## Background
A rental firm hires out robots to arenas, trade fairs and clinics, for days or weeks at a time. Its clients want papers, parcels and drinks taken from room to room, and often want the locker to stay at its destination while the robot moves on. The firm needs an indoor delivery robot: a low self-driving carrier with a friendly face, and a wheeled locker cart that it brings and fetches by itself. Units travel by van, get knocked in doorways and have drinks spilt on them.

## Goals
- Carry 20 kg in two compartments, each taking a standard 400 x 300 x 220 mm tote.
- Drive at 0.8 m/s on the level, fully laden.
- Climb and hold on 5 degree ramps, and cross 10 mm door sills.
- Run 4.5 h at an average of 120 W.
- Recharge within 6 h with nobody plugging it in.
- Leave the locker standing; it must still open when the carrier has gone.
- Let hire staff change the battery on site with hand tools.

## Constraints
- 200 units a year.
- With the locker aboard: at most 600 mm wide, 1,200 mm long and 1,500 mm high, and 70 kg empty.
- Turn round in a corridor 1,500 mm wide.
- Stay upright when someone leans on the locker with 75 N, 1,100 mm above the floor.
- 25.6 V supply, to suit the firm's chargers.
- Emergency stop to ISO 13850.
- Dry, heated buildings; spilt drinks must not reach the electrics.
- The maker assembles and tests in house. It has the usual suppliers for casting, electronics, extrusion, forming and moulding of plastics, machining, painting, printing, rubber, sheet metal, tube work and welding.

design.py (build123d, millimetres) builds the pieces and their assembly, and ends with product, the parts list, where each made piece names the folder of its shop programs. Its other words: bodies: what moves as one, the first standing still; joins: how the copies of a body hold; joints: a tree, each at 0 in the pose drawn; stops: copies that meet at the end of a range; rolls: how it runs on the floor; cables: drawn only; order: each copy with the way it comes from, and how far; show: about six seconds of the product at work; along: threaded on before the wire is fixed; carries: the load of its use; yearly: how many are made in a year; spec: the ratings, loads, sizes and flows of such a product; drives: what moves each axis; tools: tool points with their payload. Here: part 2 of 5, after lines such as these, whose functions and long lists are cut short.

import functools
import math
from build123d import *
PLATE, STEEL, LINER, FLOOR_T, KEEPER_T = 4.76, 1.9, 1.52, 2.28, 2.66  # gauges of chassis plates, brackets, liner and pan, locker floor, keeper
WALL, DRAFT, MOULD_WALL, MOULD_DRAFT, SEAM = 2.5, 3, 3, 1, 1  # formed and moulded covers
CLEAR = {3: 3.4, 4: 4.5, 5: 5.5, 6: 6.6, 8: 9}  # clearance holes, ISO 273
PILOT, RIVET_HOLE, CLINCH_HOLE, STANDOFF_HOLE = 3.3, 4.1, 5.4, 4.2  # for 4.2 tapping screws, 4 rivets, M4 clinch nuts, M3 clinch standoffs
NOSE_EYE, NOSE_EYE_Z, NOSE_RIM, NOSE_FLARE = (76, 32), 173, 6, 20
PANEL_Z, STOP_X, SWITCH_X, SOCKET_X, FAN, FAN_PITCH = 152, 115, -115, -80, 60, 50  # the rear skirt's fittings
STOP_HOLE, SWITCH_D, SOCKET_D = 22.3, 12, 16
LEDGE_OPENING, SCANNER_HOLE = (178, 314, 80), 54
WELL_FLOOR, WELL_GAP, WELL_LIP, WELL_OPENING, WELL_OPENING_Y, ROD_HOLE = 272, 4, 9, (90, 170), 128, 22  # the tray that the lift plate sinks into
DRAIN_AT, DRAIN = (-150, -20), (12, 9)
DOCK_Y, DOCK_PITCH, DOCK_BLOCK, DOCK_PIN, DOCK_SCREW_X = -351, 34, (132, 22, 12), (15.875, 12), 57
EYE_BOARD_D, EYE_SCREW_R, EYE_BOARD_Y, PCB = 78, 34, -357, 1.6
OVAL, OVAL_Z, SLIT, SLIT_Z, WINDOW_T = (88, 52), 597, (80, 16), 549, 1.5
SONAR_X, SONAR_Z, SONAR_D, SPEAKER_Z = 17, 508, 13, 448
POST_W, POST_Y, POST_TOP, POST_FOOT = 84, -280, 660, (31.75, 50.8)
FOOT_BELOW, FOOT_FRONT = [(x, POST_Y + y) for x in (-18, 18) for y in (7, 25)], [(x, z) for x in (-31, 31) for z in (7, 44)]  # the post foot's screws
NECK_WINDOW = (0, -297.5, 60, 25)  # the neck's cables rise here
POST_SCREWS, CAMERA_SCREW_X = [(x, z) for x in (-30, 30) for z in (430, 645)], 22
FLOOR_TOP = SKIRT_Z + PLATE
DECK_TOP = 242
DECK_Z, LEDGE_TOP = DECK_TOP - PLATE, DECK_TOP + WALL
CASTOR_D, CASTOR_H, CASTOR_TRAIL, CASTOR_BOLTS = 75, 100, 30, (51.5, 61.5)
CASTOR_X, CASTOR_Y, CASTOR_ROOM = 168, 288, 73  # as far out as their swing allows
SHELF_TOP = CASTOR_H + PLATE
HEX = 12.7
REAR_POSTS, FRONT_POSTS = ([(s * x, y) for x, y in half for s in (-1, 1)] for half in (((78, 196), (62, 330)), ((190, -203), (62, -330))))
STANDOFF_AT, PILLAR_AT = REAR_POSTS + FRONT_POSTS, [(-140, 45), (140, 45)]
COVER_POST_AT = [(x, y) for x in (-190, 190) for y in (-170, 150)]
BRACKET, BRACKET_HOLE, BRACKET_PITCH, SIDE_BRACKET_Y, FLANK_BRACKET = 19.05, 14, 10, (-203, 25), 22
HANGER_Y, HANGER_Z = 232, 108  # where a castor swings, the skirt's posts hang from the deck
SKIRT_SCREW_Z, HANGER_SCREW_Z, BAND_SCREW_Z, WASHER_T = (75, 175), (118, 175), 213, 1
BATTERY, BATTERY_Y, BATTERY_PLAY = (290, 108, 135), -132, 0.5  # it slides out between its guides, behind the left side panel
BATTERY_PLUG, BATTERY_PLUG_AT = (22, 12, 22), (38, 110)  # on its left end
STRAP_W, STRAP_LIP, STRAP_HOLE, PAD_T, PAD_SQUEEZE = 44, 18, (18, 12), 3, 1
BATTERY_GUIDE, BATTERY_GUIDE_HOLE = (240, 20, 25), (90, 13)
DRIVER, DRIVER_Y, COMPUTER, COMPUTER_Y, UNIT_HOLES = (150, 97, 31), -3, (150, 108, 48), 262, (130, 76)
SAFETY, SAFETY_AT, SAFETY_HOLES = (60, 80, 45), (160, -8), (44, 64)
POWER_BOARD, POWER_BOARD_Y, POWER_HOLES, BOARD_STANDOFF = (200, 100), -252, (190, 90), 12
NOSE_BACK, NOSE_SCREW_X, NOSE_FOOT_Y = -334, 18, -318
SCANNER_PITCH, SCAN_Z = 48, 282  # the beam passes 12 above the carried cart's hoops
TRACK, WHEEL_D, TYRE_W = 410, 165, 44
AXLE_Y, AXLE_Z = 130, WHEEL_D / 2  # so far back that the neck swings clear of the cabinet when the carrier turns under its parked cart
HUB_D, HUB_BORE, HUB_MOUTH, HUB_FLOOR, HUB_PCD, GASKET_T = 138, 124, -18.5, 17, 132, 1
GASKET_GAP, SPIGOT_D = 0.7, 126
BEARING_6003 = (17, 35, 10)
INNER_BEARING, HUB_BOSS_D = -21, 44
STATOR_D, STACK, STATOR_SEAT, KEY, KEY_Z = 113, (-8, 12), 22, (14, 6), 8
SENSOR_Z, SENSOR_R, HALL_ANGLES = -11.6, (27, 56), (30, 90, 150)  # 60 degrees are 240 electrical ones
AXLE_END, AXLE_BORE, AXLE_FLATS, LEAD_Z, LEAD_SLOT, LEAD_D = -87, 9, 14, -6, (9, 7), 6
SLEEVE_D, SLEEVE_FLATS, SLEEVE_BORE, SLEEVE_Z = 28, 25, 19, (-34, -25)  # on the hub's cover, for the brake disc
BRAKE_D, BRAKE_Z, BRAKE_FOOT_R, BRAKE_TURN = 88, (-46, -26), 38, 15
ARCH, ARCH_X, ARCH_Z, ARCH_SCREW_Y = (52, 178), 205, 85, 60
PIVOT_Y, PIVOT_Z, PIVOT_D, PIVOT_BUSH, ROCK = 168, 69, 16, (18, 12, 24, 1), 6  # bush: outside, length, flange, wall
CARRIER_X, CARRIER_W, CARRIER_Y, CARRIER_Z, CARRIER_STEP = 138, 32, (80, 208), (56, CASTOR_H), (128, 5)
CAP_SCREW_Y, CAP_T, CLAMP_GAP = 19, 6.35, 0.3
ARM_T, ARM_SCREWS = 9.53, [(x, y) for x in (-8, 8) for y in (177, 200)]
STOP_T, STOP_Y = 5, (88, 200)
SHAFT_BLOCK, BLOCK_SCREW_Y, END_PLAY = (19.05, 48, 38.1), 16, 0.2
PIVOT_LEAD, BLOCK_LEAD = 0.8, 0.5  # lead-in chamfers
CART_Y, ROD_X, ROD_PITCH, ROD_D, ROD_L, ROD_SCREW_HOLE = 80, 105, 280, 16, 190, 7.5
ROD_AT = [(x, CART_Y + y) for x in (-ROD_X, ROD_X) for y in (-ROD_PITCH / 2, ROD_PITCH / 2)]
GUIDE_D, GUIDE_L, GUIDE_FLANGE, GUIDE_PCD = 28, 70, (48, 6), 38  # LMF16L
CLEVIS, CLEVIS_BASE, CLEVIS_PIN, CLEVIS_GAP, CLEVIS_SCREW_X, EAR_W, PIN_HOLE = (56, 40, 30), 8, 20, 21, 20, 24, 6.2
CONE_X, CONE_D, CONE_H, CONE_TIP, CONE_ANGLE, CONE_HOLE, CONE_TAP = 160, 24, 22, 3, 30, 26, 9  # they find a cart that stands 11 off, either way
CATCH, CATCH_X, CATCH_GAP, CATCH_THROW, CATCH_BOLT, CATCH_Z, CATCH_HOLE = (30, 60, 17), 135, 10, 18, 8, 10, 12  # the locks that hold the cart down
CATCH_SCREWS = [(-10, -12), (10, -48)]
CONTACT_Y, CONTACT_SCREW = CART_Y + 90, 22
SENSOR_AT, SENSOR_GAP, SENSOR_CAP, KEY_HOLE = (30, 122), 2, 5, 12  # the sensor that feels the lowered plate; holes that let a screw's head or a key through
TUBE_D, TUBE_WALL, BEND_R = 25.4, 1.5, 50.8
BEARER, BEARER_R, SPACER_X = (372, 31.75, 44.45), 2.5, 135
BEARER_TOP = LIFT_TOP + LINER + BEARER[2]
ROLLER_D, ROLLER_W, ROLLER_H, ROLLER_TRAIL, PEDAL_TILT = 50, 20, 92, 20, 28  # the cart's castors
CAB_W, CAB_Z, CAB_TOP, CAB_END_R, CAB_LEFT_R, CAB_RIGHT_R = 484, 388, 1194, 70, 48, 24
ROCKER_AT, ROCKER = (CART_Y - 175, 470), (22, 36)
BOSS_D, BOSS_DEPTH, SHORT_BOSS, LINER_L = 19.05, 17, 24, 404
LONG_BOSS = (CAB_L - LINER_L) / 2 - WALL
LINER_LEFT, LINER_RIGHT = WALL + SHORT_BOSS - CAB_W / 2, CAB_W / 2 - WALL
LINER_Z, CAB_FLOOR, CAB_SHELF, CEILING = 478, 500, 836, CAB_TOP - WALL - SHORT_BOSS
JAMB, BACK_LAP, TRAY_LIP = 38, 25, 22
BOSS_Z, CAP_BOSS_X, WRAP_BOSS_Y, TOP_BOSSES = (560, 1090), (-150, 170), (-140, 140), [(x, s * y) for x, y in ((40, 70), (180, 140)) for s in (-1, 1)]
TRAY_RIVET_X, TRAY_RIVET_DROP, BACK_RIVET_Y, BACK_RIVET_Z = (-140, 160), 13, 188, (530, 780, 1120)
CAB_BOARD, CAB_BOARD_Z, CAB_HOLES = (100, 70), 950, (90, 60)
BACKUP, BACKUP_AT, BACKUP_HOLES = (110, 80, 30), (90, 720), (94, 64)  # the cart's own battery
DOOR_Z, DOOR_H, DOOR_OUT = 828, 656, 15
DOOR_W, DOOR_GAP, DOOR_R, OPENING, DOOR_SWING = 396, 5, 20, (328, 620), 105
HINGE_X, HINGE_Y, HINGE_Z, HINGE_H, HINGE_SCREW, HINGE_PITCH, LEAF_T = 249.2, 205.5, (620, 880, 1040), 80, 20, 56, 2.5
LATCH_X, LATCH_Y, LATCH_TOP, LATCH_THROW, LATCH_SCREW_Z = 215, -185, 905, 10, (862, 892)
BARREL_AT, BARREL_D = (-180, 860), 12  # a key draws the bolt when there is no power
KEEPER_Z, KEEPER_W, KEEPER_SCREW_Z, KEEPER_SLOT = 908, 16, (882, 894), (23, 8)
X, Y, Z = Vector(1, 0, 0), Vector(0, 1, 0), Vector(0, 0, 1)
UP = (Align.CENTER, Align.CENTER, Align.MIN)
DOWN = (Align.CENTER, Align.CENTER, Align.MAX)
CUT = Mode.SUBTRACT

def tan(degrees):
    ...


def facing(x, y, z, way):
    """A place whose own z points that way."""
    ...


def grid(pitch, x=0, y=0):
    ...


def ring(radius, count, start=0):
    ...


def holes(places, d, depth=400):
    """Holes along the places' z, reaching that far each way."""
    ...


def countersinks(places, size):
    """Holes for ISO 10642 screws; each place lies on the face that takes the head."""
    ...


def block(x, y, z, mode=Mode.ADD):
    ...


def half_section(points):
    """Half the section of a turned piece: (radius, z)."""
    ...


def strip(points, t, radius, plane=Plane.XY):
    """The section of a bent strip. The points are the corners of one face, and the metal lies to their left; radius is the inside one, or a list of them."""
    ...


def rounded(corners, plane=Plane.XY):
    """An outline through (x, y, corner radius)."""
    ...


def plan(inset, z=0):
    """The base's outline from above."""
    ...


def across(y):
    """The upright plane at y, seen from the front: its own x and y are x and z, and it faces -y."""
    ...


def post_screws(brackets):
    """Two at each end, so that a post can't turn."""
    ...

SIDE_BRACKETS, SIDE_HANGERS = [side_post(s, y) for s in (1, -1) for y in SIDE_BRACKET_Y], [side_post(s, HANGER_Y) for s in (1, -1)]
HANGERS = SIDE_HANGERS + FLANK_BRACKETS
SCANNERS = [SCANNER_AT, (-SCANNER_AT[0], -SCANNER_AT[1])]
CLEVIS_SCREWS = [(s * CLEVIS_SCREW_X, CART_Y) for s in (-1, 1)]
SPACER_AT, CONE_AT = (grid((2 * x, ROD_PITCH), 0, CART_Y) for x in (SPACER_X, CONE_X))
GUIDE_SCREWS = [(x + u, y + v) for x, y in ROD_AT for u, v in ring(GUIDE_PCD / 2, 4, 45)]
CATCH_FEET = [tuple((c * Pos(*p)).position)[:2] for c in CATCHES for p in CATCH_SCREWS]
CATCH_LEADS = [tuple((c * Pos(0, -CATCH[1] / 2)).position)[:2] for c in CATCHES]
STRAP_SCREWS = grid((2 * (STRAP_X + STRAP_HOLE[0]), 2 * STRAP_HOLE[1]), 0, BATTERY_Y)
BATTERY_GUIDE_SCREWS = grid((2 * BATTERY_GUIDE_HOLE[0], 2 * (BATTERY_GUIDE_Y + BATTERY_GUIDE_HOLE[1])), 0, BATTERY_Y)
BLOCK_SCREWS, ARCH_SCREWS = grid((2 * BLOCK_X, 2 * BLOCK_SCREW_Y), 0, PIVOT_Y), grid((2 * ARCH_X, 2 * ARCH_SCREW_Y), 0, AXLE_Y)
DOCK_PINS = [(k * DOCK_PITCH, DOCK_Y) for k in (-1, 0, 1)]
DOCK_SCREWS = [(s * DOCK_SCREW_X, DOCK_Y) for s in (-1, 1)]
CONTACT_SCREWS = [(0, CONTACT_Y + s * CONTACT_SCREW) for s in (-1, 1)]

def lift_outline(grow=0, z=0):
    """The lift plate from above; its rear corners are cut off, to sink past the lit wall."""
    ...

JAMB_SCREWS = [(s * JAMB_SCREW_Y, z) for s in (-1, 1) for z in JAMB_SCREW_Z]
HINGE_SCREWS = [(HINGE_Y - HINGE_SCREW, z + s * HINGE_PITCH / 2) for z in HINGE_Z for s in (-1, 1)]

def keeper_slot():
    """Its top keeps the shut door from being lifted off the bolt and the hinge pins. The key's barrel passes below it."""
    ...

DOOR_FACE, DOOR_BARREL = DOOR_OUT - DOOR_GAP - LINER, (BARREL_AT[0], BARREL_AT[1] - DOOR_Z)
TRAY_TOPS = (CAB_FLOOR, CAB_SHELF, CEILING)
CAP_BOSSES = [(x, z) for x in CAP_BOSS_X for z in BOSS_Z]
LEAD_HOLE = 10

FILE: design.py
def end_wall(side):
    """The liner's front (-1) or rear (1) wall, with a jamb and a lap for the back wall."""
    y, left = side * LINER_L / 2, LINER_LEFT + LINER
    path = [(left, y - side * BACK_LAP), (left, y), (LINER_RIGHT, y), (LINER_RIGHT, y - side * JAMB)][::-side]
    with BuildPart() as wall:
        extrude(strip(path, LINER, LINER, Plane.XY.offset(LINER_Z)), CEILING - LINER_Z)
        holes([facing(x, y, z - TRAY_RIVET_DROP, Y) for x in TRAY_RIVET_X for z in TRAY_TOPS], RIVET_HOLE, 5)
        holes([facing(left, side * BACK_RIVET_Y, z, X) for z in BACK_RIVET_Z], RIVET_HOLE, 5)
        holes([facing(x, y, z, Y) for x, z in CAP_BOSSES], CLEAR[5], 5)
        holes([facing(LINER_RIGHT, v, z, X) for v, z in JAMB_SCREWS], CLINCH_HOLE, 5)
    return wall.part


LATCH_LEAD = (LATCH_X - 30, 862)


def make_front_wall():
    with BuildPart() as wall:
        add(end_wall(-1))
        with BuildSketch(across(-LINER_L / 2)):  # slots, to set the latch to the keeper
            with Locations(*[(LATCH_X, z) for z in LATCH_SCREW_Z]):
                SlotCenterToCenter(3, CLEAR[4])
        extrude(amount=-LINER, mode=CUT)
        holes([facing(LATCH_LEAD[0], -LINER_L / 2, LATCH_LEAD[1], Y)], LEAD_HOLE, 5)
        keeper_slot()
    return wall.part


def make_rear_wall():
    with BuildPart() as wall:
        add(end_wall(1))
        holes([facing(LINER_RIGHT, y, z, X) for y, z in HINGE_SCREWS], CLINCH_HOLE, 5)
        holes([facing(x, LINER_L / 2, z, Y) for x, z in grid(CAB_HOLES, 0, CAB_BOARD_Z)], STANDOFF_HOLE, 5)
        holes([facing(x, LINER_L / 2, z, Y) for x, z in grid(BACKUP_HOLES, *BACKUP_AT)], CLEAR[4], 5)
    return wall.part


def make_back_wall():
    with BuildPart() as wall:
        with BuildSketch():
            with Locations((0, (LINER_Z + CEILING) / 2)):
                RectangleRounded(LINER_L, CEILING - LINER_Z, 3)
        extrude(amount=LINER)
        holes([(s * BACK_RIVET_Y, z) for s in (-1, 1) for z in BACK_RIVET_Z], RIVET_HOLE)
        holes([(y, z) for y in WRAP_BOSS_Y for z in BOSS_Z], CLEAR[5])
    return wall.part


def boss(length):
    with BuildPart() as stub:
        Cylinder(BOSS_D / 2, length, align=DOWN)
        revolve(half_section([(0, 0), (PILOT / 2, 0), (PILOT / 2, -BOSS_DEPTH), (0, -BOSS_DEPTH - 1)]), Axis.Z, mode=CUT)
    return stub.part


def make_long_boss():
    return boss(LONG_BOSS)


def make_short_boss():
    return boss(SHORT_BOSS)


def make_door_panel():
    with BuildPart() as panel:
        with BuildSketch():
            RectangleRounded(DOOR_W, DOOR_H, DOOR_R)
        extrude(amount=LINER)
        holes([(y, z - DOOR_Z) for y, z in HINGE_SCREWS + [(LATCH_Y, z) for z in KEEPER_SCREW_Z]], CLINCH_HOLE)
        holes([DOOR_BARREL], BARREL_D + 2)
    return panel.part


def make_door_gasket():
    """Soft open-cell foam, 7 thick in a gap of 5: it stops rattle and springs the door open; the locker is not sealed."""
    with BuildPart() as gasket:
        with BuildSketch():
            RectangleRounded(OPENING[0] + 16, OPENING[1] + 16, 20)
            RectangleRounded(OPENING[0] + 2, OPENING[1] + 2, 13, mode=CUT)
        extrude(amount=DOOR_GAP + 2)
    return gasket.part


def make_keeper():
    """On the door panel's inner face, x = 0; the latch's bolt rises through its window. Its wide holes let it be set."""
    bolt = LATCH_X - CAB_W / 2 - DOOR_GAP
    path = [(0, KEEPER_SCREW_Z[0] - 7 - KEEPER_Z), (0, KEEPER_T), (bolt - 9, KEEPER_T)]
    with BuildPart() as keeper:
        extrude(strip(path, KEEPER_T, KEEPER_T, Plane.XZ), KEEPER_W / 2, both=True)
        block((bolt - 4.2, bolt + 6), (-5, 5), (-1, 5), CUT)
        holes([facing(0, 0, z - KEEPER_Z, X) for z in KEEPER_SCREW_Z], CLEAR[5], 5)
    return keeper.part


# ---------------------------------------------------------------- chassis

CASTOR_AT = grid((2 * CASTOR_X, 2 * CASTOR_Y))
FRONT_BOLTS = [p for s in (-1, 1) for p in grid(CASTOR_BOLTS, s * CASTOR_X, -CASTOR_Y)]
DRIVER_SCREWS, COMPUTER_SCREWS = grid(UNIT_HOLES, 0, DRIVER_Y) + grid(SAFETY_HOLES, *SAFETY_AT), grid(UNIT_HOLES, 0, COMPUTER_Y)
POWER_MOUNTS, CAB_MOUNTS = grid(POWER_HOLES) + [(0, s * POWER_HOLES[1] / 2) for s in (-1, 1)], grid(CAB_HOLES)
POWER_SCREWS = [(x, POWER_BOARD_Y + y) for x, y in POWER_MOUNTS]
NOSE_FOOT = [(s * NOSE_SCREW_X, NOSE_FOOT_Y) for s in (-1, 1)]
SCANNER_SCREWS = [p for x, y in SCANNERS for p in grid((SCANNER_PITCH, SCANNER_PITCH), x, y)]
# Each plate's countersunk and tapped holes, by screw size
BOTTOM_SUNK = {5: STANDOFF_AT + PILLAR_AT + BLOCK_SCREWS + CLEVIS_SCREWS, 4: post_screws(SIDE_BRACKETS) + DRIVER_SCREWS}
BOTTOM_TAPPED = {4: STRAP_SCREWS + BATTERY_GUIDE_SCREWS + DOCK_SCREWS}
DECK_SUNK = {5: STANDOFF_AT + PILLAR_AT, 4: post_screws(SIDE_BRACKETS + HANGERS), 3: SCANNER_SCREWS}
DECK_TAPPED = {5: COVER_POST_AT, 4: GUIDE_SCREWS + ARCH_SCREWS}
LIFT_SUNK, LIFT_TAPPED = {5: CLEVIS_SCREWS}, {4: CONTACT_SCREWS}


def screw_holes(sunk, tapped, way):
    for size, places in sunk.items():
        countersinks([facing(x, y, PLATE * (way.Z > 0), way) for x, y in places], size)
    for size, places in tapped.items():
        holes(places, size)


def windows(rows, r=12):
    """Openings, each (x, y, width, length)."""
    with BuildSketch() as cut:
        for x, y, w, l in rows:
            with Locations((x, y)):
                RectangleRounded(w, l, r)
    return cut.sketch


def bottom_blank():
    """Open only where the wheels, the dock's pins and the drain pass. The wheel's notch runs into the rear castor's."""
    reach, inner = 100, TRACK / 2 + BRAKE_Z[0] - 1
    with BuildPart() as plate:
        extrude(plan(4), PLATE)
        corners = grid((2 * (CASTOR_X + reach), 2 * (CASTOR_Y + reach)))
        extrude(windows([(x, y, 2 * (reach + CASTOR_ROOM), 2 * (reach + CASTOR_ROOM)) for x, y in corners], CASTOR_ROOM), PLATE, mode=CUT)
        extrude(windows([(s * (inner + reach / 2), AXLE_Y + reach / 2, reach, ARCH[1] + reach) for s in (-1, 1)], 8), PLATE, mode=CUT)
        extrude(windows([(0, DOCK_Y, 2 * DOCK_PITCH + 22, 18)], 6), PLATE, mode=CUT)
        holes([DRAIN_AT], DRAIN[0] + 2)
    return plate.part


def make_bottom_plate():
    with BuildPart() as plate:
        add(bottom_blank())
        screw_holes(BOTTOM_SUNK, BOTTOM_TAPPED, -Z)
    return plate.part


def deck_blank():
    with BuildPart() as plate:
        extrude(plan(9), PLATE)
        holes(ROD_AT, GUIDE_D + 0.3)
        holes(SCANNERS, SCANNER_HOLE)
        holes([(0, CART_Y)], 56)
        holes(FOOT_BELOW, CLEAR[5])
        holes([SENSOR_AT], SWITCH_D + 0.4)
        holes([DRAIN_AT], DRAIN[0] + 6)
        extrude(windows([(0, -100, 130, 230), (0, 222, 110, 160), NECK_WINDOW, (-130, -200, 70, 110), (110, -190, 50, 110), (-95, CART_Y, 50, 170), (95, CART_Y, 50, 170)]), PLATE, mode=CUT)
    return plate.part


def make_deck():
    with BuildPart() as plate:
        add(deck_blank())
        screw_holes(DECK_SUNK, DECK_TAPPED, Z)
    return plate.part


def lift_blank():
    """No window lies over the tray's opening but the contacts' own, which their flange seals."""
    with BuildPart() as plate:
        extrude(lift_outline(), PLATE)
        holes(ROD_AT, ROD_SCREW_HOLE)
        holes(CONE_AT, CLEAR[6])
        holes(CATCH_FEET, CLEAR[4])
        holes(CATCH_LEADS, 8)
        holes(COVER_POST_AT, KEY_HOLE + 2)
        extrude(windows([(0, CONTACT_Y, 2 * CONTACT_SCREW + 14, 20)], 4), PLATE, mode=CUT)
        extrude(windows([(0, -140, 330, 90), (0, 252, 140, 44), *[(s * CATCH_X, CART_Y + s * 30, 80, 140) for s in (-1, 1)]]), PLATE, mode=CUT)
    return plate.part


def make_lift_plate():
    with BuildPart() as plate:
        add(lift_blank())
        screw_holes(LIFT_SUNK, LIFT_TAPPED, Z)
    return plate.part


def make_front_shelf():
    """Carries the front castors, and shields the power board from the floor."""
    with BuildPart() as shelf:
        extrude(rounded([(-208, -342, 30), (208, -342, 30), (208, -192, 8), (-208, -192, 8)]), PLATE)
        holes(FRONT_POSTS, CLEAR[5])
        holes(FRONT_BOLTS, CLEAR[8])
        holes(POWER_SCREWS, STANDOFF_HOLE)
        holes(NOSE_FOOT, 4)
    return shelf.part


def make_rear_shelf():
    with BuildPart() as shelf:
        extrude(windows([(0, COMPUTER_Y + 1, 180, 158)], 8), PLATE)
        holes(REAR_POSTS, CLEAR[5])
        holes(COMPUTER_SCREWS, CLEAR[4])
        extrude(windows([(0, COMPUTER_Y, 100, 80)]), PLATE, mode=CUT)
    return shelf.part


TAP_DEPTH, STUD = 14, 14  # of the standoffs' M5 threads
LOWER_L, UPPER_L, COVER_POST_L, SPACER_L = CASTOR_H - FLOOR_TOP, DECK_Z - SHELF_TOP, WELL_FLOOR - WALL - LEDGE_TOP, CAB_FLOOR - FLOOR_T - BEARER_TOP
PILLAR_L, COVER_STUD, SPACER_D, SPACER_TAP = DECK_Z - FLOOR_TOP, 8, 19.05, 18


def blind_threads(places, size, depth):
    """Threads and the drilled holes beyond them; each place's z points out of the piece."""
    with Locations(*places):
        Cylinder(size / 2, depth, align=DOWN, mode=CUT)
        Cylinder({4: 3.3, 5: 4.2, 6: 5}[size] / 2, depth + 3, align=DOWN, mode=CUT)


def standoff(length, stud):
    """Hexagon bar, tapped M5 above; below, a stud or a second thread."""
    with BuildPart() as post:
        with BuildSketch():
            RegularPolygon(HEX / 2, 6, major_radius=False)
        extrude(amount=length)
        blind_threads([facing(0, 0, length, Z)], 5, TAP_DEPTH)
        if stud:
            revolve(half_section([(0, 0), (1.9, 0), (1.9, -1.6), (2.5, -1.6), (2.5, 0.6 - stud), (1.9, -stud), (0, -stud)]), Axis.Z)
        else:
            blind_threads([facing(0, 0, 0, -Z)], 5, TAP_DEPTH)
    return post.part


def make_lower_standoff():
    return standoff(LOWER_L, 0)


def make_upper_standoff():
    return standoff(UPPER_L, STUD)


def make_pillar():
    return standoff(PILLAR_L, 0)


def make_cover_post():
    return standoff(COVER_POST_L, COVER_STUD)


def make_floor_spacer():
    with BuildPart() as spacer:
        Cylinder(SPACER_D / 2, SPACER_L, align=UP)
        blind_threads([facing(0, 0, SPACER_L, Z)], 6, SPACER_TAP)
        blind_threads([facing(0, 0, 0, -Z)], 6, SPACER_TAP)
    return spacer.part


BRACKET_TAP, FOOT_TAP = 13, 13


def post_threads(ends, heights):
    return [facing(-BRACKET_HOLE, s * BRACKET_PITCH / 2, z, way) for z, way in ends for s in (-1, 1)] + [facing(0, 0, z, X) for z in (*heights, BAND_SCREW_Z)]


POST_THREADS, HANGER_THREADS = post_threads([(FLOOR_TOP, -Z), (DECK_Z, Z)], SKIRT_SCREW_Z), post_threads([(DECK_Z, Z)], HANGER_SCREW_Z)


def square_post(bottom, threads):
    """Reaches up to the deck; the covers lie on its face x = 0."""
    with BuildPart() as post:
        block((-BRACKET, 0), (-BRACKET / 2, BRACKET / 2), (bottom, DECK_Z))
        blind_threads(threads, 4, BRACKET_TAP)
    return post.part


def make_skirt_post():
    return square_post(FLOOR_TOP, POST_THREADS)


def make_skirt_hanger():
    return square_post(HANGER_Z, HANGER_THREADS)


STRAP_H = BATTERY[2] + PAD_T - PAD_SQUEEZE


def make_battery_strap():
    """Stands at an end of the battery, x = 0, and hooks over its top."""
    with BuildPart() as strap:
        extrude(strip([(-STRAP_LIP - 4, STRAP_H), (0, STRAP_H), (0, 0), (STRAP_HOLE[0] + 9, 0)], STEEL, STEEL, Plane.XZ), STRAP_W / 2, both=True)
        holes([(STRAP_HOLE[0], s * STRAP_HOLE[1]) for s in (-1, 1)], CLEAR[4])
    return strap.part


def make_battery_pad():
    with BuildPart() as pad:
        extrude(windows([(0, 0, STRAP_LIP, STRAP_W)], 3), PAD_T)
    return pad.part


def make_battery_guide():
    long, foot, high = BATTERY_GUIDE
    with BuildPart() as guide:
        extrude(strip([(0, high), (0, 0), (foot, 0)], LINER, LINER, Plane.YZ), long / 2, both=True)
        holes([(s * BATTERY_GUIDE_HOLE[0], BATTERY_GUIDE_HOLE[1]) for s in (-1, 1)], CLEAR[4])
    return guide.part


def make_wheel_arch():
    """Hangs under the deck, z = 0, and keeps a tyre's spray from the electrics. A cover post's stud ends in one of its larger holes."""
    half, drop = ARCH[1] / 2, ARCH_Z - DECK_Z
    with BuildPart() as arch:
        extrude(strip([(half, drop), (half, 0), (-half, 0), (-half, drop)], LINER, LINER, Plane.YZ), ARCH[0] / 2, both=True)
        holes([(0, s * ARCH_SCREW_Y) for s in (-1, 1)], CLEAR[4])
        holes([(s * (ARCH_X - COVER_POST_AT[-1][0]), COVER_POST_AT[-1][1] - AXLE_Y) for s in (-1, 1)], CLEAR[6])
    return arch.part


def make_camera_bracket():
    top = NOSE_EYE_Z + 9 - SHELF_TOP
    with BuildPart() as bracket:
        extrude(strip([(0, top), (0, 0), (NOSE_FOOT_Y - NOSE_BACK + 9, 0)], STEEL, STEEL, Plane.YZ), NOSE_SCREW_X + 9, both=True)
        holes([(x, y - NOSE_BACK) for x, y in NOSE_FOOT], CLEAR[4])
        holes([facing(x, 0, NOSE_EYE_Z - SHELF_TOP, Y) for x, _ in NOSE_FOOT], CLEAR[4])
    return bracket.part


def make_neck_post():
    """A channel that opens to the front; y = 0 is the back of its web."""
    half = POST_W / 2
    with BuildPart() as post:
        extrude(strip([(half, -24), (half, 0), (-half, 0), (-half, -24)], STEEL, STEEL, Plane.XY.offset(DECK_TOP)), POST_TOP - DECK_TOP)
        holes([facing(x, 0, DECK_TOP + z, Y) for x, z in FOOT_FRONT], CLEAR[5], 5)
        holes([facing(x, 0, z, Y) for x, z in POST_SCREWS], CLINCH_HOLE, 5)
        holes([facing(s * CAMERA_SCREW_X, 0, OVAL_Z, Y) for s in (-1, 1)], CLEAR[4], 5)
    return post.part


FOOT_THREADS = [facing(x, y - POST_Y, 0, -Z) for x, y in FOOT_BELOW] + [facing(x, 0, z, -Y) for x, z in FOOT_FRONT]


def make_post_foot():
    """Behind the post's web; it takes a push on the head into the deck."""
    with BuildPart() as foot:
        block((-POST_W / 2, POST_W / 2), (0, POST_FOOT[0]), (0, POST_FOOT[1]))
        blind_threads(FOOT_THREADS, 5, FOOT_TAP)
    return foot.part


def make_dock_block():
    with BuildPart() as insulator:
        Box(*DOCK_BLOCK, align=DOWN)
        holes([(x, 0) for x, _ in DOCK_PINS], CLEAR[6])
        holes([(x, 0) for x, _ in DOCK_SCREWS], CLEAR[4])
    return insulator.part


DOCK_STUD, DOCK_THREAD = 26, 20
DOCK_PIN_SECTION = [(0, -DOCK_PIN[1]), (5, -DOCK_PIN[1]), (DOCK_PIN[0] / 2, 3 - DOCK_PIN[1]), (DOCK_PIN[0] / 2, 0), (3, 0), (3, DOCK_STUD - 0.7), (2.3, DOCK_STUD), (0, DOCK_STUD)]


def make_dock_pin():
    with BuildPart() as pin:
        revolve(half_section(DOCK_PIN_SECTION), Axis.Z)
    return pin.part


def make_clevis():
    with BuildPart() as clevis:
        Box(*CLEVIS[:2], CLEVIS_BASE, align=UP)
        Box(EAR_W, *CLEVIS[1:], align=UP)
        with Locations((0, 0, CLEVIS_BASE)):
            Box(30, CLEVIS_GAP, CLEVIS[2], align=UP, mode=CUT)
        holes([(s * CLEVIS_SCREW_X, 0) for s in (-1, 1)], 5)
        holes([facing(0, 0, CLEVIS_PIN, Y)], PIN_HOLE)
    return clevis.part


CONE_SECTION = [(CONE_TIP / 2, CONE_H), (CONE_D / 2, CONE_H - (CONE_D - CONE_TIP) / 2 / tan(CONE_ANGLE)), (CONE_D / 2, 0)]
CONE_THREAD = [facing(0, 0, 0, -Z)]


def make_locating_cone():
    with BuildPart() as cone:
        revolve(half_section([(0, CONE_H), *CONE_SECTION, (0, 0)]), Axis.Z)
        blind_threads(CONE_THREAD, 6, CONE_TAP)
    return cone.part


# ---------------------------------------------------------------- suspension and hub


def sleeve(outer, inner, length):
    with BuildPart() as part:
        Cylinder(outer / 2, length, align=UP)
        Cylinder(inner / 2, length, align=UP, mode=CUT)
    return part.part


def make_stop_washer():
    return sleeve(24, 12, STOP_T)


BLOCK_BORE_Z, BLOCK_TAP = PIVOT_Z - FLOOR_TOP, 14
BLOCK_THREADS = [facing(0, s * BLOCK_SCREW_Y, 0, -Z) for s in (-1, 1)]


def make_shaft_block():
    """Holds the rockers' shaft, with a set screw from above."""
    with BuildPart() as bearing:
        Box(*SHAFT_BLOCK, align=UP)
        holes([facing(0, 0, BLOCK_BORE_Z, X)], PIVOT_D)
        chamfer(bearing.edges().filter_by(GeomType.CIRCLE), BLOCK_LEAD)
        holes([(0, 0, SHAFT_BLOCK[2])], 5, SHAFT_BLOCK[2] - BLOCK_BORE_Z)
        blind_threads(BLOCK_THREADS, 5, BLOCK_TAP)
    return bearing.part


SADDLE_Z, SADDLE_W, GROOVE_W = AXLE_Z + AXLE_FLATS / 2 - CLAMP_GAP, 58, BEARING_6003[0] + 0.2
BRAKE_SCREWS = [(AXLE_Y + y, AXLE_Z + z) for y, z in ring(BRAKE_FOOT_R, 2, BRAKE_TURN)]
CAP_SCREWS, CAP_TAP, ARM_TAP = [(0, AXLE_Y + s * CAP_SCREW_Y) for s in (-1, 1)], 17, 13


def carrier_outline(x):
    """From the side. Its front is stepped up, so that it meets its stop washers at the same angle either way."""
    (front, back), (low, top), (step, rise) = CARRIER_Y, CARRIER_Z, CARRIER_STEP
    return rounded([(front, low + rise, 0), (step - 4 * rise, low + rise, 20), (step, low, 0), (back, low, 0), (back, top, 0), (front, top, 0)], Plane.YZ.offset(x))


def make_wheel_carrier():
    """The rocker's body, alike on both sides. The axle's flats lie between the groove's floor and the cap."""
    with BuildPart() as carrier:
        extrude(carrier_outline(0), CARRIER_W / 2, both=True)
        with Locations((0, AXLE_Y, SADDLE_Z)):
            Box(CARRIER_W, SADDLE_W, CARRIER_Z[1], align=UP, mode=CUT)
        with Locations((0, AXLE_Y, AXLE_Z - AXLE_FLATS / 2)):
            Box(CARRIER_W, GROOVE_W, CARRIER_Z[1], align=UP, mode=CUT)
        holes([facing(0, PIVOT_Y, PIVOT_Z, X)], PIVOT_BUSH[0])
        chamfer([e for e in carrier.edges().filter_by(GeomType.CIRCLE) if e.is_closed], PIVOT_LEAD)
        holes([facing(0, y, z, X) for y, z in BRAKE_SCREWS], CLEAR[4])
        blind_threads([facing(x, y, SADDLE_Z, Z) for x, y in CAP_SCREWS], 6, CAP_TAP)
        blind_threads([facing(x, y, CARRIER_Z[1], Z) for x, y in ARM_SCREWS], 5, ARM_TAP)
    return carrier.part


ARM_BOLTS = grid(CASTOR_BOLTS, CASTOR_X - CARRIER_X, CASTOR_Y)


def make_castor_arm():
    """Runs from the carrier's top, behind the wheel, out to a rear castor; the left one is turned over."""
    half, out = CARRIER_W / 2, CASTOR_X - CARRIER_X
    with BuildPart() as arm:
        extrude(rounded([(-half, PIVOT_Y, 3), (half, PIVOT_Y, 3), (half, 226, 20), (out + 36, 250, 10), (out + 36, CASTOR_Y + 41, 10), (out - 36, CASTOR_Y + 41, 10), (-half, 250, 20)]), ARM_T)
        holes(ARM_SCREWS, CLEAR[5])
        holes(ARM_BOLTS, CLEAR[8])
    return arm.part


def make_axle_cap():
    with BuildPart() as cap_plate:
        extrude(windows([(0, 0, CARRIER_W, SADDLE_W - 2)], 3), CAP_T)
        holes([(0, s * CAP_SCREW_Y) for s in (-1, 1)], CLEAR[6])
    return cap_plate.part


JOURNAL, STATOR_FIT = (BEARING_6003[0] - 0.02) / 2, (STATOR_SEAT + 0.03) / 2  # the bearings' standing rings slide on; the stator is pressed and keyed
WAVE_H = 0.9  # a wave washer behind the outer bearing takes up the stack
AXLE_TIP, AXLE_STEP, BORE_END = HUB_FLOOR + BEARING_6003[2] - 0.5, INNER_BEARING + BEARING_6003[2], LEAD_Z + 3
AXLE_SECTION = [(JOURNAL - 0.8, AXLE_END), (JOURNAL, AXLE_END + 0.8), (JOURNAL, AXLE_STEP), (STATOR_SEAT / 2, AXLE_STEP), (STATOR_SEAT / 2, -3), (12.5, -3), (12.5, 0),
                (STATOR_FIT, 0), (STATOR_FIT, HUB_FLOOR - WAVE_H - 0.3), (STATOR_FIT - 0.3, HUB_FLOOR - WAVE_H), (JOURNAL, HUB_FLOOR - WAVE_H), (JOURNAL, AXLE_TIP - 0.8), (JOURNAL - 0.8, AXLE_TIP)]
FLATS_Z, FLATS_L, KEY_DEPTH = CARRIER_X - TRACK / 2, CARRIER_W + 0.2, 3.5


def make_axle():
    """Its own y is up in the robot."""
    with BuildPart() as axle:
        revolve(half_section([(0, AXLE_END), *AXLE_SECTION, (0, AXLE_TIP)]), Axis.Z)
        revolve(half_section([(0, AXLE_END), (AXLE_BORE / 2, AXLE_END), (AXLE_BORE / 2, BORE_END), (0, BORE_END + 0.3 * AXLE_BORE)]), Axis.Z, mode=CUT)
        with Locations(*[(0, s * (AXLE_FLATS / 2 + 3), FLATS_Z) for s in (-1, 1)]):
            Box(20, 6, FLATS_L, mode=CUT)
        extrude(lead_outline(), -20, mode=CUT)
        extrude(key_outline(), -10, mode=CUT)
    return axle.part


def lead_outline():
    """The lead's sheath ends in the bore; its cores bend out one by one through this slot."""
    with BuildSketch(across(0)) as way:
        with Locations((0, LEAD_Z)):
            SlotOverall(*LEAD_SLOT, rotation=90)
    return way.sketch


def key_outline():
    """Keyway for DIN 6885 A 6 x 6."""
    with BuildSketch(across(STATOR_SEAT / 2 - KEY_DEPTH)) as way:
        with Locations((0, KEY_Z)):
            SlotOverall(*KEY, rotation=90)
    return way.sketch


SEAT_R, SHELL_FACE, SHELL_END, LIP_R = BEARING_6003[1] / 2 - 0.01, 21, 31, 14.5
SEAT_END = HUB_FLOOR + BEARING_6003[2]  # seats N7, for bearings 6003
SHELL_OUTSIDE = [(HUB_BOSS_D / 2, SHELL_END), (HUB_BOSS_D / 2 + 5, SHELL_FACE), (HUB_D / 2 - 1, SHELL_FACE), (HUB_D / 2, SHELL_FACE - 1), (HUB_D / 2, HUB_MOUTH)]
SPIGOT_END = HUB_MOUTH + 2  # the cover's spigot stops here, so that the screws load neither gasket nor bearings
SHELL_INSIDE = [(SPIGOT_D / 2 + 0.3, HUB_MOUTH), (SPIGOT_D / 2, HUB_MOUTH + 0.3), (SPIGOT_D / 2, SPIGOT_END), (HUB_BORE / 2, SPIGOT_END), (HUB_BORE / 2, STACK[1]), (HUB_BORE / 2 - 3, STACK[1]), (HUB_BORE / 2 - 3, HUB_FLOOR),
                (SEAT_R + 0.5, HUB_FLOOR), (SEAT_R, HUB_FLOOR + 0.5), (SEAT_R, SEAT_END), (LIP_R, SEAT_END), (LIP_R, SEAT_END + 1)]
HUB_SCREWS, HUB_TAP = ring(HUB_PCD / 2, 6), 9


def make_hub_shell():
    with BuildPart() as shell:
        revolve(half_section([(0, SHELL_END), *SHELL_OUTSIDE, *SHELL_INSIDE, (0, SEAT_END + 1)]), Axis.Z)
        holes([(x, y, HUB_MOUTH) for x, y in HUB_SCREWS], 3, HUB_TAP)
        holes([(x, y, HUB_MOUTH) for x, y in HUB_SCREWS], 2.5, HUB_TAP + 2)
    return shell.part


COVER_FACE, COVER_FLANGE = INNER_BEARING - 2, HUB_MOUTH - GASKET_GAP
COVER_OUTSIDE = [(HUB_BOSS_D / 2 - 0.5, AXLE_STEP), (HUB_BOSS_D / 2, AXLE_STEP - 0.5), (HUB_BOSS_D / 2, SPIGOT_END), (SPIGOT_D / 2 - 0.45, SPIGOT_END), (SPIGOT_D / 2 - 0.05, SPIGOT_END - 0.4),
                 (SPIGOT_D / 2 - 0.05, COVER_FLANGE), (HUB_D / 2 - 0.3, COVER_FLANGE), (HUB_D / 2 - 0.3, COVER_FACE)]
COVER_INSIDE = [(SEAT_R + 0.5, AXLE_STEP), (SEAT_R, AXLE_STEP - 0.5), (SEAT_R, INNER_BEARING), (LIP_R, INNER_BEARING), (LIP_R, INNER_BEARING - 1), (SLEEVE_BORE / 2, INNER_BEARING - 1), (SLEEVE_BORE / 2, SLEEVE_Z[0])]
COVER_BACK = [(SLEEVE_D / 2 - 0.5, SLEEVE_Z[0]), (SLEEVE_D / 2, SLEEVE_Z[0] + 0.5), (SLEEVE_D / 2, SLEEVE_Z[1]), (SLEEVE_D / 2 + 5, SLEEVE_Z[1]), (SLEEVE_D / 2 + 5, COVER_FACE)]


def make_hub_cover():
    with BuildPart() as cover:
        revolve(half_section(COVER_OUTSIDE + COVER_BACK[::-1] + COVER_INSIDE[::-1]), Axis.Z)
        for s in (-1, 1):
            block(sorted((s * SLEEVE_FLATS / 2, s * SLEEVE_D)), (-SLEEVE_D, SLEEVE_D), SLEEVE_Z, CUT)
        holes(HUB_SCREWS, CLEAR[3])
    return cover.part


def make_hub_gasket():
    with BuildPart() as gasket:
        add(sleeve(HUB_D - 0.2, SPIGOT_D, GASKET_T))
        holes(HUB_SCREWS, CLEAR[3] - 0.3)
    return gasket.part


# ---------------------------------------------------------------- circuit boards, bare


def board(size, mounts):
    with BuildPart() as laminate:
        extrude(windows([(0, 0, *size)], 3), PCB)
        holes(mounts, 3.2)
    return laminate.part

# Where the plugs stand on each board
POWER_PLUGS = {"battery": (-87, 30), "switch": (-52, 33), "drives": (62, 30), "brakes": (84, 33), "lift": (91, 8), "charge": (-92, 2),
               "lights": (-54, -43), "call": (-42, -43), "neck": (-18, -43), "computer": (13, -42), "cart": (33, -43), "safety": (58, -43)}
CAB_PLUGS = {"cart": (-19.5, 27), "switch": (2, 27), "speaker": (22, 27), "stop": (-24, -27), "screen": (0, -27), "latch": (24, -27)}
EYE_PLUG = (0, 0)


def make_power_board():
    return board(POWER_BOARD, POWER_MOUNTS)


def make_cabinet_board():
    return board(CAB_BOARD, CAB_MOUNTS)


def make_eye_board():
    with BuildPart() as laminate:
        Cylinder(EYE_BOARD_D / 2, PCB, align=UP)
        holes([(0, s * EYE_SCREW_R) for s in (-1, 1)], 3.2)
    return laminate.part


# ---------------------------------------------------------------- bought parts, modelled simply


@functools.cache
def screw(kind, d, length):
    """The bearing face is z = 0, or the top of a countersunk head."""
    r = d / 2
    head, high = {"ISO7380": (1.9 * r if d < 6 else 1.75 * r, 0.55 * d), "ISO4762": ({3: 2.75, 4: 3.5, 5: 4.25, 6: 5}.get(d), d), "ISO10642": (1.12 * d, 0), "TAPPING": (1.9 * r, 0.72 * d)}[kind]
    tip = [(0, -length), (0.2 * r, -length), (r, 0.8 * d - length)] if kind == "TAPPING" else [(0, -length), (0.8 * r, -length), (r, 0.12 * d - length)]
    with BuildPart() as part:
        if kind == "ISO10642":
            revolve(half_section([*tip, (r, r - head), (head, 0), (0, 0)]), Axis.Z)
        else:
            crown = [(head, high)] if kind == "ISO4762" else [(head, 0.2 * high), (0.8 * head, 0.68 * high), (0.45 * head, high)]
            revolve(half_section([*tip, (r, 0), (head, 0), *crown, (0, high)]), Axis.Z)
        with BuildSketch(Plane.XY.offset(high)):
            if kind == "TAPPING":
                Rectangle(0.8 * d, 0.2 * d)
                Rectangle(0.2 * d, 0.8 * d)
            else:
                RegularPolygon((0.4 if kind == "ISO4762" else 0.31) * d, 6, major_radius=False)
        extrude(amount=-0.35 * d, mode=CUT)
    return part.part


def nut(d, flats, high):
    with BuildPart() as part:
        with BuildSketch():
            RegularPolygon(flats / 2, 6, major_radius=False)
            Circle(d / 2, mode=CUT)
        extrude(amount=high)
    return part.part


def turned(points):
    with BuildPart() as part:
        revolve(half_section(points), Axis.Z)
    return part.part


def make_clinch_nut():
    return turned([(2, -0.9), (CLINCH_HOLE / 2, -0.9), (CLINCH_HOLE / 2, 0), (3.95, 0), (3.95, 2), (2, 2)])


def rivet(grip):
    """Solid, set through two sheets of the liner."""
    with BuildPart() as part:
        with BuildSketch(Plane.XZ):
            with BuildLine():
                Polyline((3.5, 0), (2, 0), (2, -grip), (3.5, -grip))
                TangentArc((0, -grip - 2.4), (3.5, -grip), tangent=(1, 0))
                Line((0, -grip - 2.4), (0, 2.4))
                TangentArc((0, 2.4), (3.5, 0), tangent=(1, 0))
            make_face()
        revolve(axis=Axis.Z)
    return part.part


def make_edge_trim():
    """Lines the deck's window for the neck's cables; the deck lies between z = 0 and PLATE."""
    x, y, w, l = NECK_WINDOW
    with BuildPart() as trim:
        extrude(Plane.XY.offset(-1) * windows([(x, y, w + 6, l + 6)], 15), PLATE + 2)
        extrude(windows([(x, y, w + 8, l + 8)], 16) - windows([NECK_WINDOW]), PLATE, mode=CUT)
        extrude(windows([(x, y, w - 2, l - 2)], 11), 10, both=True, mode=CUT)
    return trim.part


def make_lead_bush():
    """Grips a hub's lead where it leaves the axle, whose end is z = 0."""
    r = AXLE_BORE / 2 + 0.1
    return turned([(LEAD_D / 2, -2), (r + 1.5, -2), (r + 1.5, 0), (r, 0), (r, 8), (LEAD_D / 2, 8)])


def make_lead_sleeve():
    """Lines the slot where the cores leave the axle."""
    with BuildPart() as liner:
        with BuildSketch(across(AXLE_BORE / 2)):
            with Locations((0, LEAD_Z)):
                SlotOverall(*[size + 0.1 for size in LEAD_SLOT], rotation=90)
                SlotOverall(*[size - 0.8 for size in LEAD_SLOT], rotation=90, mode=CUT)
        extrude(amount=-10)
    return liner.part


def make_main_switch():
    """The panel's face is z = 0."""
    with BuildPart() as switch:
        block((-15, 15), (-8.5, 8.5), (-22, -WALL))
        with Locations((0, 0, -WALL)):
            Cylinder(SWITCH_D / 2, 12, align=UP)
        with Locations(Pos(0, 0, 7) * Rot(-8, 0, 0)):
            Cone(1.8, 2.6, 18, align=UP)
    return switch.part


def make_lift_sensor():
    """Its face is z = 0. The long-range type with a free-standing cap, since the plate that it feels is aluminium."""
    return turned([(0, -62), (SWITCH_D / 2, -62), (SWITCH_D / 2, -SENSOR_CAP), (5, -SENSOR_CAP), (5, 0), (0, 0)])


def make_cart_lock():
    """Stands on z = 0; its bolt leaves the face y = 0."""
    with BuildPart() as case:
        extrude(windows([(0, -CATCH[1] / 2, *CATCH[:2])], 3), CATCH[2])
        chamfer(case.edges().group_by(Axis.Z)[-1], 1.5)
        holes([facing(0, 0, CATCH_Z, Y)], CATCH_BOLT + 0.1, 22 + CATCH_THROW)
        holes(CATCH_SCREWS, 4, 9)
    return case.part


def make_cart_lock_bolt():
    with BuildPart() as bolt:
        with Locations(facing(0, -22, CATCH_Z, Y)):
            Cylinder(CATCH_BOLT / 2, 22 + CATCH_THROW, align=UP)
        chamfer(bolt.edges().group_by(Axis.Y)[-1], 1.5)
    return bolt.part


def make_battery():
    """With a keyed socket in its left end."""
    with BuildPart() as pack:
        add(unit(BATTERY))
        with Locations((-BATTERY[0] / 2, *BATTERY_PLUG_AT)):
            Box(20, BATTERY_PLUG[0] - 4, BATTERY_PLUG[1] - 4, mode=CUT)
    return pack.part


def make_battery_plug():
    """Its shoulder is z = 0."""
    with BuildPart() as body:
        extrude(windows([(0, 0, *BATTERY_PLUG[:2])], 2), BATTERY_PLUG[2])
        Box(BATTERY_PLUG[0] - 3.96, BATTERY_PLUG[1] - 3.96, 9, align=DOWN)
    return body.part


CLIP_X = CARRIER_X + CARRIER_W / 2 + PIVOT_BUSH[3] + END_PLAY
SHAFT_R = PIVOT_D / 2 - 0.02


def make_rocker_shaft():
    """Ground f7, with a groove for DIN 471 at each end."""
    half = [(SHAFT_R, CLIP_X - 0.1), (7.6, CLIP_X - 0.1), (7.6, CLIP_X + 1), (SHAFT_R, CLIP_X + 1), (SHAFT_R, CLIP_X + 2.4), (SHAFT_R - 0.4, CLIP_X + 2.8), (0, CLIP_X + 2.8)]
    return turned([(r, -z) for r, z in half[::-1]] + half)


def make_rocker_bush():
    """Its flange stands on z = 0."""
    outside, long, flange, wall = PIVOT_BUSH
    return turned([(PIVOT_D / 2, wall - long), (outside / 2, wall - long), (outside / 2, 0), (flange / 2, 0), (flange / 2, wall), (PIVOT_D / 2, wall)])


def make_circlip():
    """DIN 471 16 x 1, in its groove."""
    with BuildPart() as clip:
        with BuildSketch():
            with Locations((0, 0.44)):
                Circle(9.36)
            with Locations((0, -8.5)):
                Rectangle(10, 4)
            Circle(7.6, mode=CUT)
            Rectangle(3.3, 15, align=(Align.CENTER, Align.MAX), mode=CUT)
            with Locations((-3.35, -9), (3.35, -9)):
                Circle(0.85, mode=CUT)
        extrude(amount=1)
    return clip.part


def make_set_screw():
    """ISO 4026 M5 x 8; its top is z = 0."""
    with BuildPart() as grub:
        revolve(half_section([(0, -8), (1.9, -8), (2.5, -7.4), (2.5, 0), (0, 0)]), Axis.Z)
        with BuildSketch():
            RegularPolygon(1.25, 6, major_radius=False)
        extrude(amount=-3, mode=CUT)
    return grub.part


def make_wave_washer():
    """Three waves, at their working height."""
    rise = (WAVE_H - 0.25) / 2
    inner, outer = (Edge.make_spline([(x, y, rise + rise * math.cos(3 * math.atan2(y, x))) for x, y in ring(r, 36)], periodic=True) for r in (8.6, 12))
    with BuildPart() as washer:
        extrude(Face.make_surface_from_curves(inner, outer), 0.25, dir=Z)
    return washer.part


BRAKE_SEAT, DISC_Z = FLATS_Z + CARRIER_W / 2, (-31, -28)  # its two feet stand on the carrier


def make_brake():
    """Magnet, sprung armature and end plate, round the disc."""
    (back, front), r = BRAKE_Z, BRAKE_D / 2
    with BuildPart() as case:
        revolve(half_section([(SLEEVE_BORE / 2, back), (r, back), (r, front), (19, front), (19, DISC_Z[1] + 0.3), (37, DISC_Z[1] + 0.3), (37, DISC_Z[0] - 0.3), (19, DISC_Z[0] - 0.3), (19, SLEEVE_Z[0] - 1), (SLEEVE_BORE / 2, SLEEVE_Z[0] - 1)]), Axis.Z)
        feet = [(x, y, BRAKE_SEAT) for x, y in ring(BRAKE_FOOT_R, 2)]
        with Locations(*feet):
            Cylinder(5, back - BRAKE_SEAT, align=UP)
        holes(feet, 4, 10)
    return case.part


def make_brake_disc():
    """With its hub, which is pressed on the flats of the wheel's sleeve."""
    with BuildPart() as disc:
        revolve(half_section([(0, SLEEVE_Z[0]), (18, SLEEVE_Z[0]), (18, DISC_Z[0]), (36, DISC_Z[0]), (36, DISC_Z[1]), (18, DISC_Z[1]), (18, SLEEVE_Z[1]), (0, SLEEVE_Z[1])]), Axis.Z)
        with BuildSketch():
            Circle(SLEEVE_D / 2 - 0.015)
            Rectangle(SLEEVE_FLATS + 0.1, SLEEVE_D, mode=Mode.INTERSECT)
        extrude(amount=BRAKE_Z[0], mode=CUT)
    return disc.part


def make_grommet():
    """Its groove's sides are z = 0 and z = LINER."""
    r = LEAD_HOLE / 2
    return turned([(2.5, -1.5), (r + 1.5, -1.5), (r + 1.5, 0), (r, 0), (r, LINER), (r + 1.5, LINER), (r + 1.5, LINER + 1.5), (2.5, LINER + 1.5)])


def make_bearing_inner():
    return sleeve(22.8, BEARING_6003[0], BEARING_6003[2])


def make_bearing_outer():
    return turned([(11.5, 0.3), (14.6, 0.3), (14.6, 0), (17.5, 0), (17.5, 10), (14.6, 10), (14.6, 9.7), (11.5, 9.7)])


def make_stator():
    """Eighteen wound teeth on a keyed spider, with two posts for the sensor board."""
    with BuildPart() as stator:
        revolve(half_section([(STATOR_SEAT / 2, 0), (32, 0), (32, STACK[0]), (38, STACK[0]), (38, STACK[1]), (32, STACK[1]), (32, 4), (17, 4), (17, 16), (STATOR_SEAT / 2, 16)]), Axis.Z)
        with BuildSketch(Plane.XY.offset(STACK[0])):
            Circle(STATOR_D / 2)
            Circle(STATOR_D / 2 - 3, mode=CUT)
            with PolarLocations(STATOR_D / 2, 18, 10):
                Rectangle(10, 2.5, mode=CUT)
        extrude(amount=STACK[1] - STACK[0])
        with PolarLocations(45.5, 18):
            with Locations((0, 0, sum(STACK) / 2)):
                Box(17, 11.5, STACK[1] - STACK[0] + 6)
        with PolarLocations(32, 2, 45, 180):
            Cylinder(4, -SENSOR_Z, align=DOWN)
        block((-KEY[1] / 2, KEY[1] / 2), (0, STATOR_SEAT / 2 + 2.8), (-1, 17), CUT)
    return stator.part


def make_sensor_board():
    """A crescent beside the windings. Its Hall sensors stand in the slots' mouths, 1 from the magnets; its inner edge reads the encoder ring."""
    with BuildPart() as sensors:
        with BuildSketch(Plane.XZ):
            with Locations((sum(SENSOR_R) / 2, SENSOR_Z - PCB / 2)):
                Rectangle(SENSOR_R[1] - SENSOR_R[0], PCB)
        revolve(axis=Axis.Z, revolution_arc=180)
        with Locations(*[Rot(0, 0, a) * Pos(SENSOR_R[1] - 1, 0, SENSOR_Z) for a in HALL_ANGLES]):
            Box(2, 2.2, 10, align=UP)
        block((-6, 6), (SENSOR_R[0], SENSOR_R[0] + 4), (SENSOR_Z, SENSOR_Z + 6))
    return sensors.part


def make_tyre():
    with BuildPart() as tyre:
        Cylinder(WHEEL_D / 2, TYRE_W)
        fillet(tyre.edges().filter_by(GeomType.CIRCLE), 7)
        Cylinder(HUB_D / 2 + 0.02, TYRE_W, mode=CUT)
    return tyre.part


def make_cart_castor_stem():
    """The nut's seat is z = 0; the stem is M10."""
    with BuildPart() as head:
        revolve(half_section([(0, 0), (6, 0), (6, -27.4), (8.5, -27.4), (8.5, -29.4), (0, -29.4)]), Axis.Z)
        with BuildSketch():
            RegularPolygon(8, 6, major_radius=False)
        extrude(amount=-9)
        with Locations((0, 0, -14)):
            Cylinder(9, 3, align=DOWN)
        Cylinder(5, 25, align=UP)
    return head.part


ROLLER_AXLE, FORK_W = (ROLLER_TRAIL, 0, ROLLER_D / 2 - ROLLER_H), ROLLER_W + 8


def make_cart_castor_fork():
    """The wheel trails toward +x."""
    x, _, z = ROLLER_AXLE
    with BuildPart() as fork:
        revolve(half_section([(6.1, -17.2), (12, -17.2), (17, -20), (17, -27.2), (6.1, -27.2)]), Axis.Z)
        for s in (-1, 1):
            with BuildSketch(across(s * (FORK_W / 2 - 1))):
                Polygon((-9, -25), (9, -25), (x + 6, -42), (x + 8, z), (x - 7, z - 4), align=None)
                with Locations((x, z)):
                    Circle(8.5)
            extrude(amount=1, both=True)
            with Locations(facing(x, s * FORK_W / 2, z, s * Y)):
                Cylinder(5.5, 4, align=UP)
        with Locations(facing(*ROLLER_AXLE, Y)):
            Cylinder(3, FORK_W)
    return fork.part


def make_cart_castor_wheel():
    with BuildPart() as wheel:
        with Locations(facing(*ROLLER_AXLE, Y)):
            Cylinder(ROLLER_D / 2, ROLLER_W)
        fillet(wheel.edges().filter_by(GeomType.CIRCLE), 4)
        with Locations(facing(*ROLLER_AXLE, Y)):
            Cylinder(7, FORK_W - 4.4)
            Cylinder(3.1, FORK_W, mode=CUT)
    return wheel.part


def make_cart_castor_brake():
    """A butterfly pedal on the axle's end, with a tread at each wing."""
    side = across(FORK_W / 2).location * Pos(*ROLLER_AXLE[::2]) * Rot(0, 0, PEDAL_TILT)
    with BuildPart() as pedal:
        with BuildSketch(Plane(side)):
            Polygon((-25, -2), (-25, -5), (-8, -10), (8, -10), (25, -5), (25, -2), (6, 8), (-6, 8), align=None)
            Circle(5.52, mode=CUT)
        extrude(amount=-2)
        with Locations(*[side * Pos(s * 19, -3.5) for s in (-1, 1)]):
            Box(12, 2, 12, align=DOWN)
    return pedal.part


def make_bearer_plug():
    """Its flange stands on z = 0, the tube's end."""
    with BuildPart() as cap:
        with BuildSketch():
            RectangleRounded(*BEARER[1:], BEARER_R)
        extrude(amount=2)
        with BuildSketch():
            RectangleRounded(BEARER[1] - 2 * TUBE_WALL + 0.06, BEARER[2] - 2 * TUBE_WALL + 0.06, BEARER_R - TUBE_WALL)
            RectangleRounded(BEARER[1] - 7, BEARER[2] - 7, 1, mode=CUT)
        extrude(amount=-11)
    return cap.part


def make_guide_bush():
    with BuildPart() as bush:
        Cylinder(GUIDE_FLANGE[0] / 2, GUIDE_FLANGE[1], align=UP)
        Cylinder(GUIDE_D / 2, GUIDE_L - GUIDE_FLANGE[1], align=DOWN)
        holes([(0, 0)], ROD_D + 0.04)
        holes(ring(GUIDE_PCD / 2, 4, 45), CLEAR[4])
    return bush.part


def make_guide_rod():
    """Two flats hold it while its screw is tightened."""
    with BuildPart() as rod:
        revolve(half_section([(0, -ROD_L), (ROD_D / 2 - 1, -ROD_L), (ROD_D / 2, 1 - ROD_L), (ROD_D / 2, 0), (3, 0), (3, -17), (0, -17)]), Axis.Z)
        with Locations(*[(0, s * ROD_D / 2, -10) for s in (-1, 1)]):
            Box(ROD_D, 2, 10, mode=CUT)
    return rod.part


def unit(size, threads=(), d=4, corner=4, depth=10):
    """A cased unit standing on z = 0, with tapped holes in its underside."""
    with BuildPart() as case:
        extrude(windows([(0, 0, *size[:2])], corner), size[2])
        if threads:
            holes(threads, d, depth)
    return case.part


def finned(size):
    with BuildPart() as case:
        add(unit(size, grid(UNIT_HOLES)))
        with Locations(*[(k * 10, 0, size[2]) for k in range(-6, 7)]):
            Box(6, size[1], 8, align=DOWN, mode=CUT)
    return case.part


def make_scanner():
    """Hangs under the deck, z = 0; its head looks out along the slot."""
    beam = SCAN_Z - DECK_Z
    with BuildPart() as scanner:
        extrude(windows([(0, 0, 60, 60)], 6), -32)
        revolve(half_section([(0, 0), (25, 0), (25, 14), (22, beam - 8), (20.5, beam - 7), (19.5, beam + 8), (17, beam + 10), (0, beam + 10)]), Axis.Z)
        holes(grid((SCANNER_PITCH, SCANNER_PITCH)), 3, 9)
    return scanner.part


def camera(size, depth, screw_x):
    """Its back is z = 0."""
    with BuildPart() as case:
        with BuildSketch():
            SlotOverall(*size)
        extrude(amount=depth)
        holes([(-screw_x, 0), (screw_x, 0)], 4, 9)
    return case.part


def make_sonar():
    """Its face is z = 0; the two transducers stand in the neck's wall."""
    with BuildPart() as module:
        Box(2 * SONAR_X + 20, 22, 12, align=DOWN)
        with Locations((-SONAR_X, 0), (SONAR_X, 0)):
            Cylinder(SONAR_D / 2, MOULD_WALL, align=UP)
    return module.part


def make_speaker():
    return turned([(0, -9), (10, -9), (10, -5), (20, -2), (20, 0), (18.5, 0), (6, -2.5), (0, -1.5)])


def panel_part(d, flange, high, deep):
    """A round switch or socket, its flange on z = 0."""
    return turned([(0, -deep), (d / 2, -deep), (d / 2, 0), (flange / 2, 0), (flange / 2, high / 2), (0.4 * flange, high), (0, high)])


def make_rocker():
    with BuildPart() as switch:
        extrude(windows([(0, 0, ROCKER[0] + 4, ROCKER[1] + 4)], 2), 2)
        extrude(windows([(0, 0, ROCKER[0] - 4, ROCKER[1] - 6)], 2), 5)
        Box(*ROCKER, 18, align=DOWN)
    return switch.part


def make_fan():
    with BuildPart() as fan:
        extrude(windows([(0, 0, FAN, FAN)], 4), 15)
        holes([(0, 0)], FAN - 3)
        Cylinder(13, 15, align=UP)
        with PolarLocations(20, 7):
            with Locations(Location((0, 0, 7.5), (35, 0, 0))):
                Box(18.4, 14, 1.2)
        holes(grid((FAN_PITCH, FAN_PITCH)), PILOT)
    return fan.part


def contact_block(nose, turn):
    """A flange under z = 0 and a contact face above it."""
    with BuildPart() as part:
        Box(*((58, 30) if turn else (66, 58)), 12, align=DOWN)
        Box(30, 16, nose, align=UP)
        places = [(s * CONTACT_SCREW, 0) if turn else (0, s * CONTACT_SCREW) for s in (-1, 1)]
        holes(places, 4 if turn else CLEAR[4], 9 if turn else 20)
    return part.part


LEAF_X, KNUCKLE_R = CAB_W / 2 + LEAF_T - HINGE_X, 4.6  # the leaves meet at LEAF_X from the pin


def hinge_leaf(x, tail, way):
    with BuildPart() as leaf:
        block((x, x + LEAF_T), (-30, tail), (-HINGE_H / 2, HINGE_H / 2))
        countersinks([facing(LEAF_X, -HINGE_SCREW, s * HINGE_PITCH / 2, way) for s in (-1, 1)], 4)
    return leaf.part


def make_frame_hinge():
    """Lift-off hinge, the half with the pin, which is the z axis."""
    with BuildPart() as half:
        add(hinge_leaf(LEAF_X - LEAF_T, 10, X))
        Cylinder(KNUCKLE_R, HINGE_H / 2, align=DOWN)
        block((LEAF_X, 0), (-2, 2), (-HINGE_H / 2, 0))
        Cylinder(2.5, 12, align=UP)
    return half.part


def make_door_hinge():
    """The half with the socket; its lug meets the other leaf when the door is wide open."""
    with BuildPart() as half:
        add(hinge_leaf(LEAF_X, -5.5, -X))
        Cylinder(KNUCKLE_R, HINGE_H / 2, align=UP)
        block((LEAF_X, LEAF_X + LEAF_T), (-6, -1), (0, HINGE_H / 2))
        with Locations(Rot(0, 0, -DOOR_SWING)):
            block((LEAF_X, 0), (1, 8), (0, HINGE_H / 2))
        holes([(0, 0)], 5.1, 14)
    return half.part


LATCH_SIDE = -LINER_L / 2 + LINER - LATCH_Y


def make_latch():
    """The bolt's line is the z axis, and the case's top is z = 0. The key's barrel ends flush with the shut door."""
    with BuildPart() as case:
        block((-15, 15), (LATCH_SIDE, 12), (-55, 0))
        block((-4.1, 4.1), (-4.1, 4.1), (-30, 0), CUT)
        with Locations(facing(CAB_W / 2 + DOOR_OUT - LATCH_X, BARREL_AT[0] - LATCH_Y, BARREL_AT[1] - LATCH_TOP, X)):
            Cylinder(BARREL_D / 2, CAB_W / 2 + DOOR_OUT - LATCH_X - 15, align=DOWN)
            Box(7, 1.6, 20, mode=CUT)
        holes([facing(0, LATCH_SIDE, z - LATCH_TOP, Y) for z in LATCH_SCREW_Z], 4, 8)
    return case.part


def make_latch_bolt():
    with BuildPart() as bolt:
        with BuildSketch(Plane.XZ):
            Polygon((-4, -20), (4, -20), (4, 2), (-3, 11), (-4, 11), align=None)
        extrude(amount=4, both=True)
    return bolt.part


# ---------------------------------------------------------------- units as their data sheets give them

CASTER_D = 75  # wheel diameter
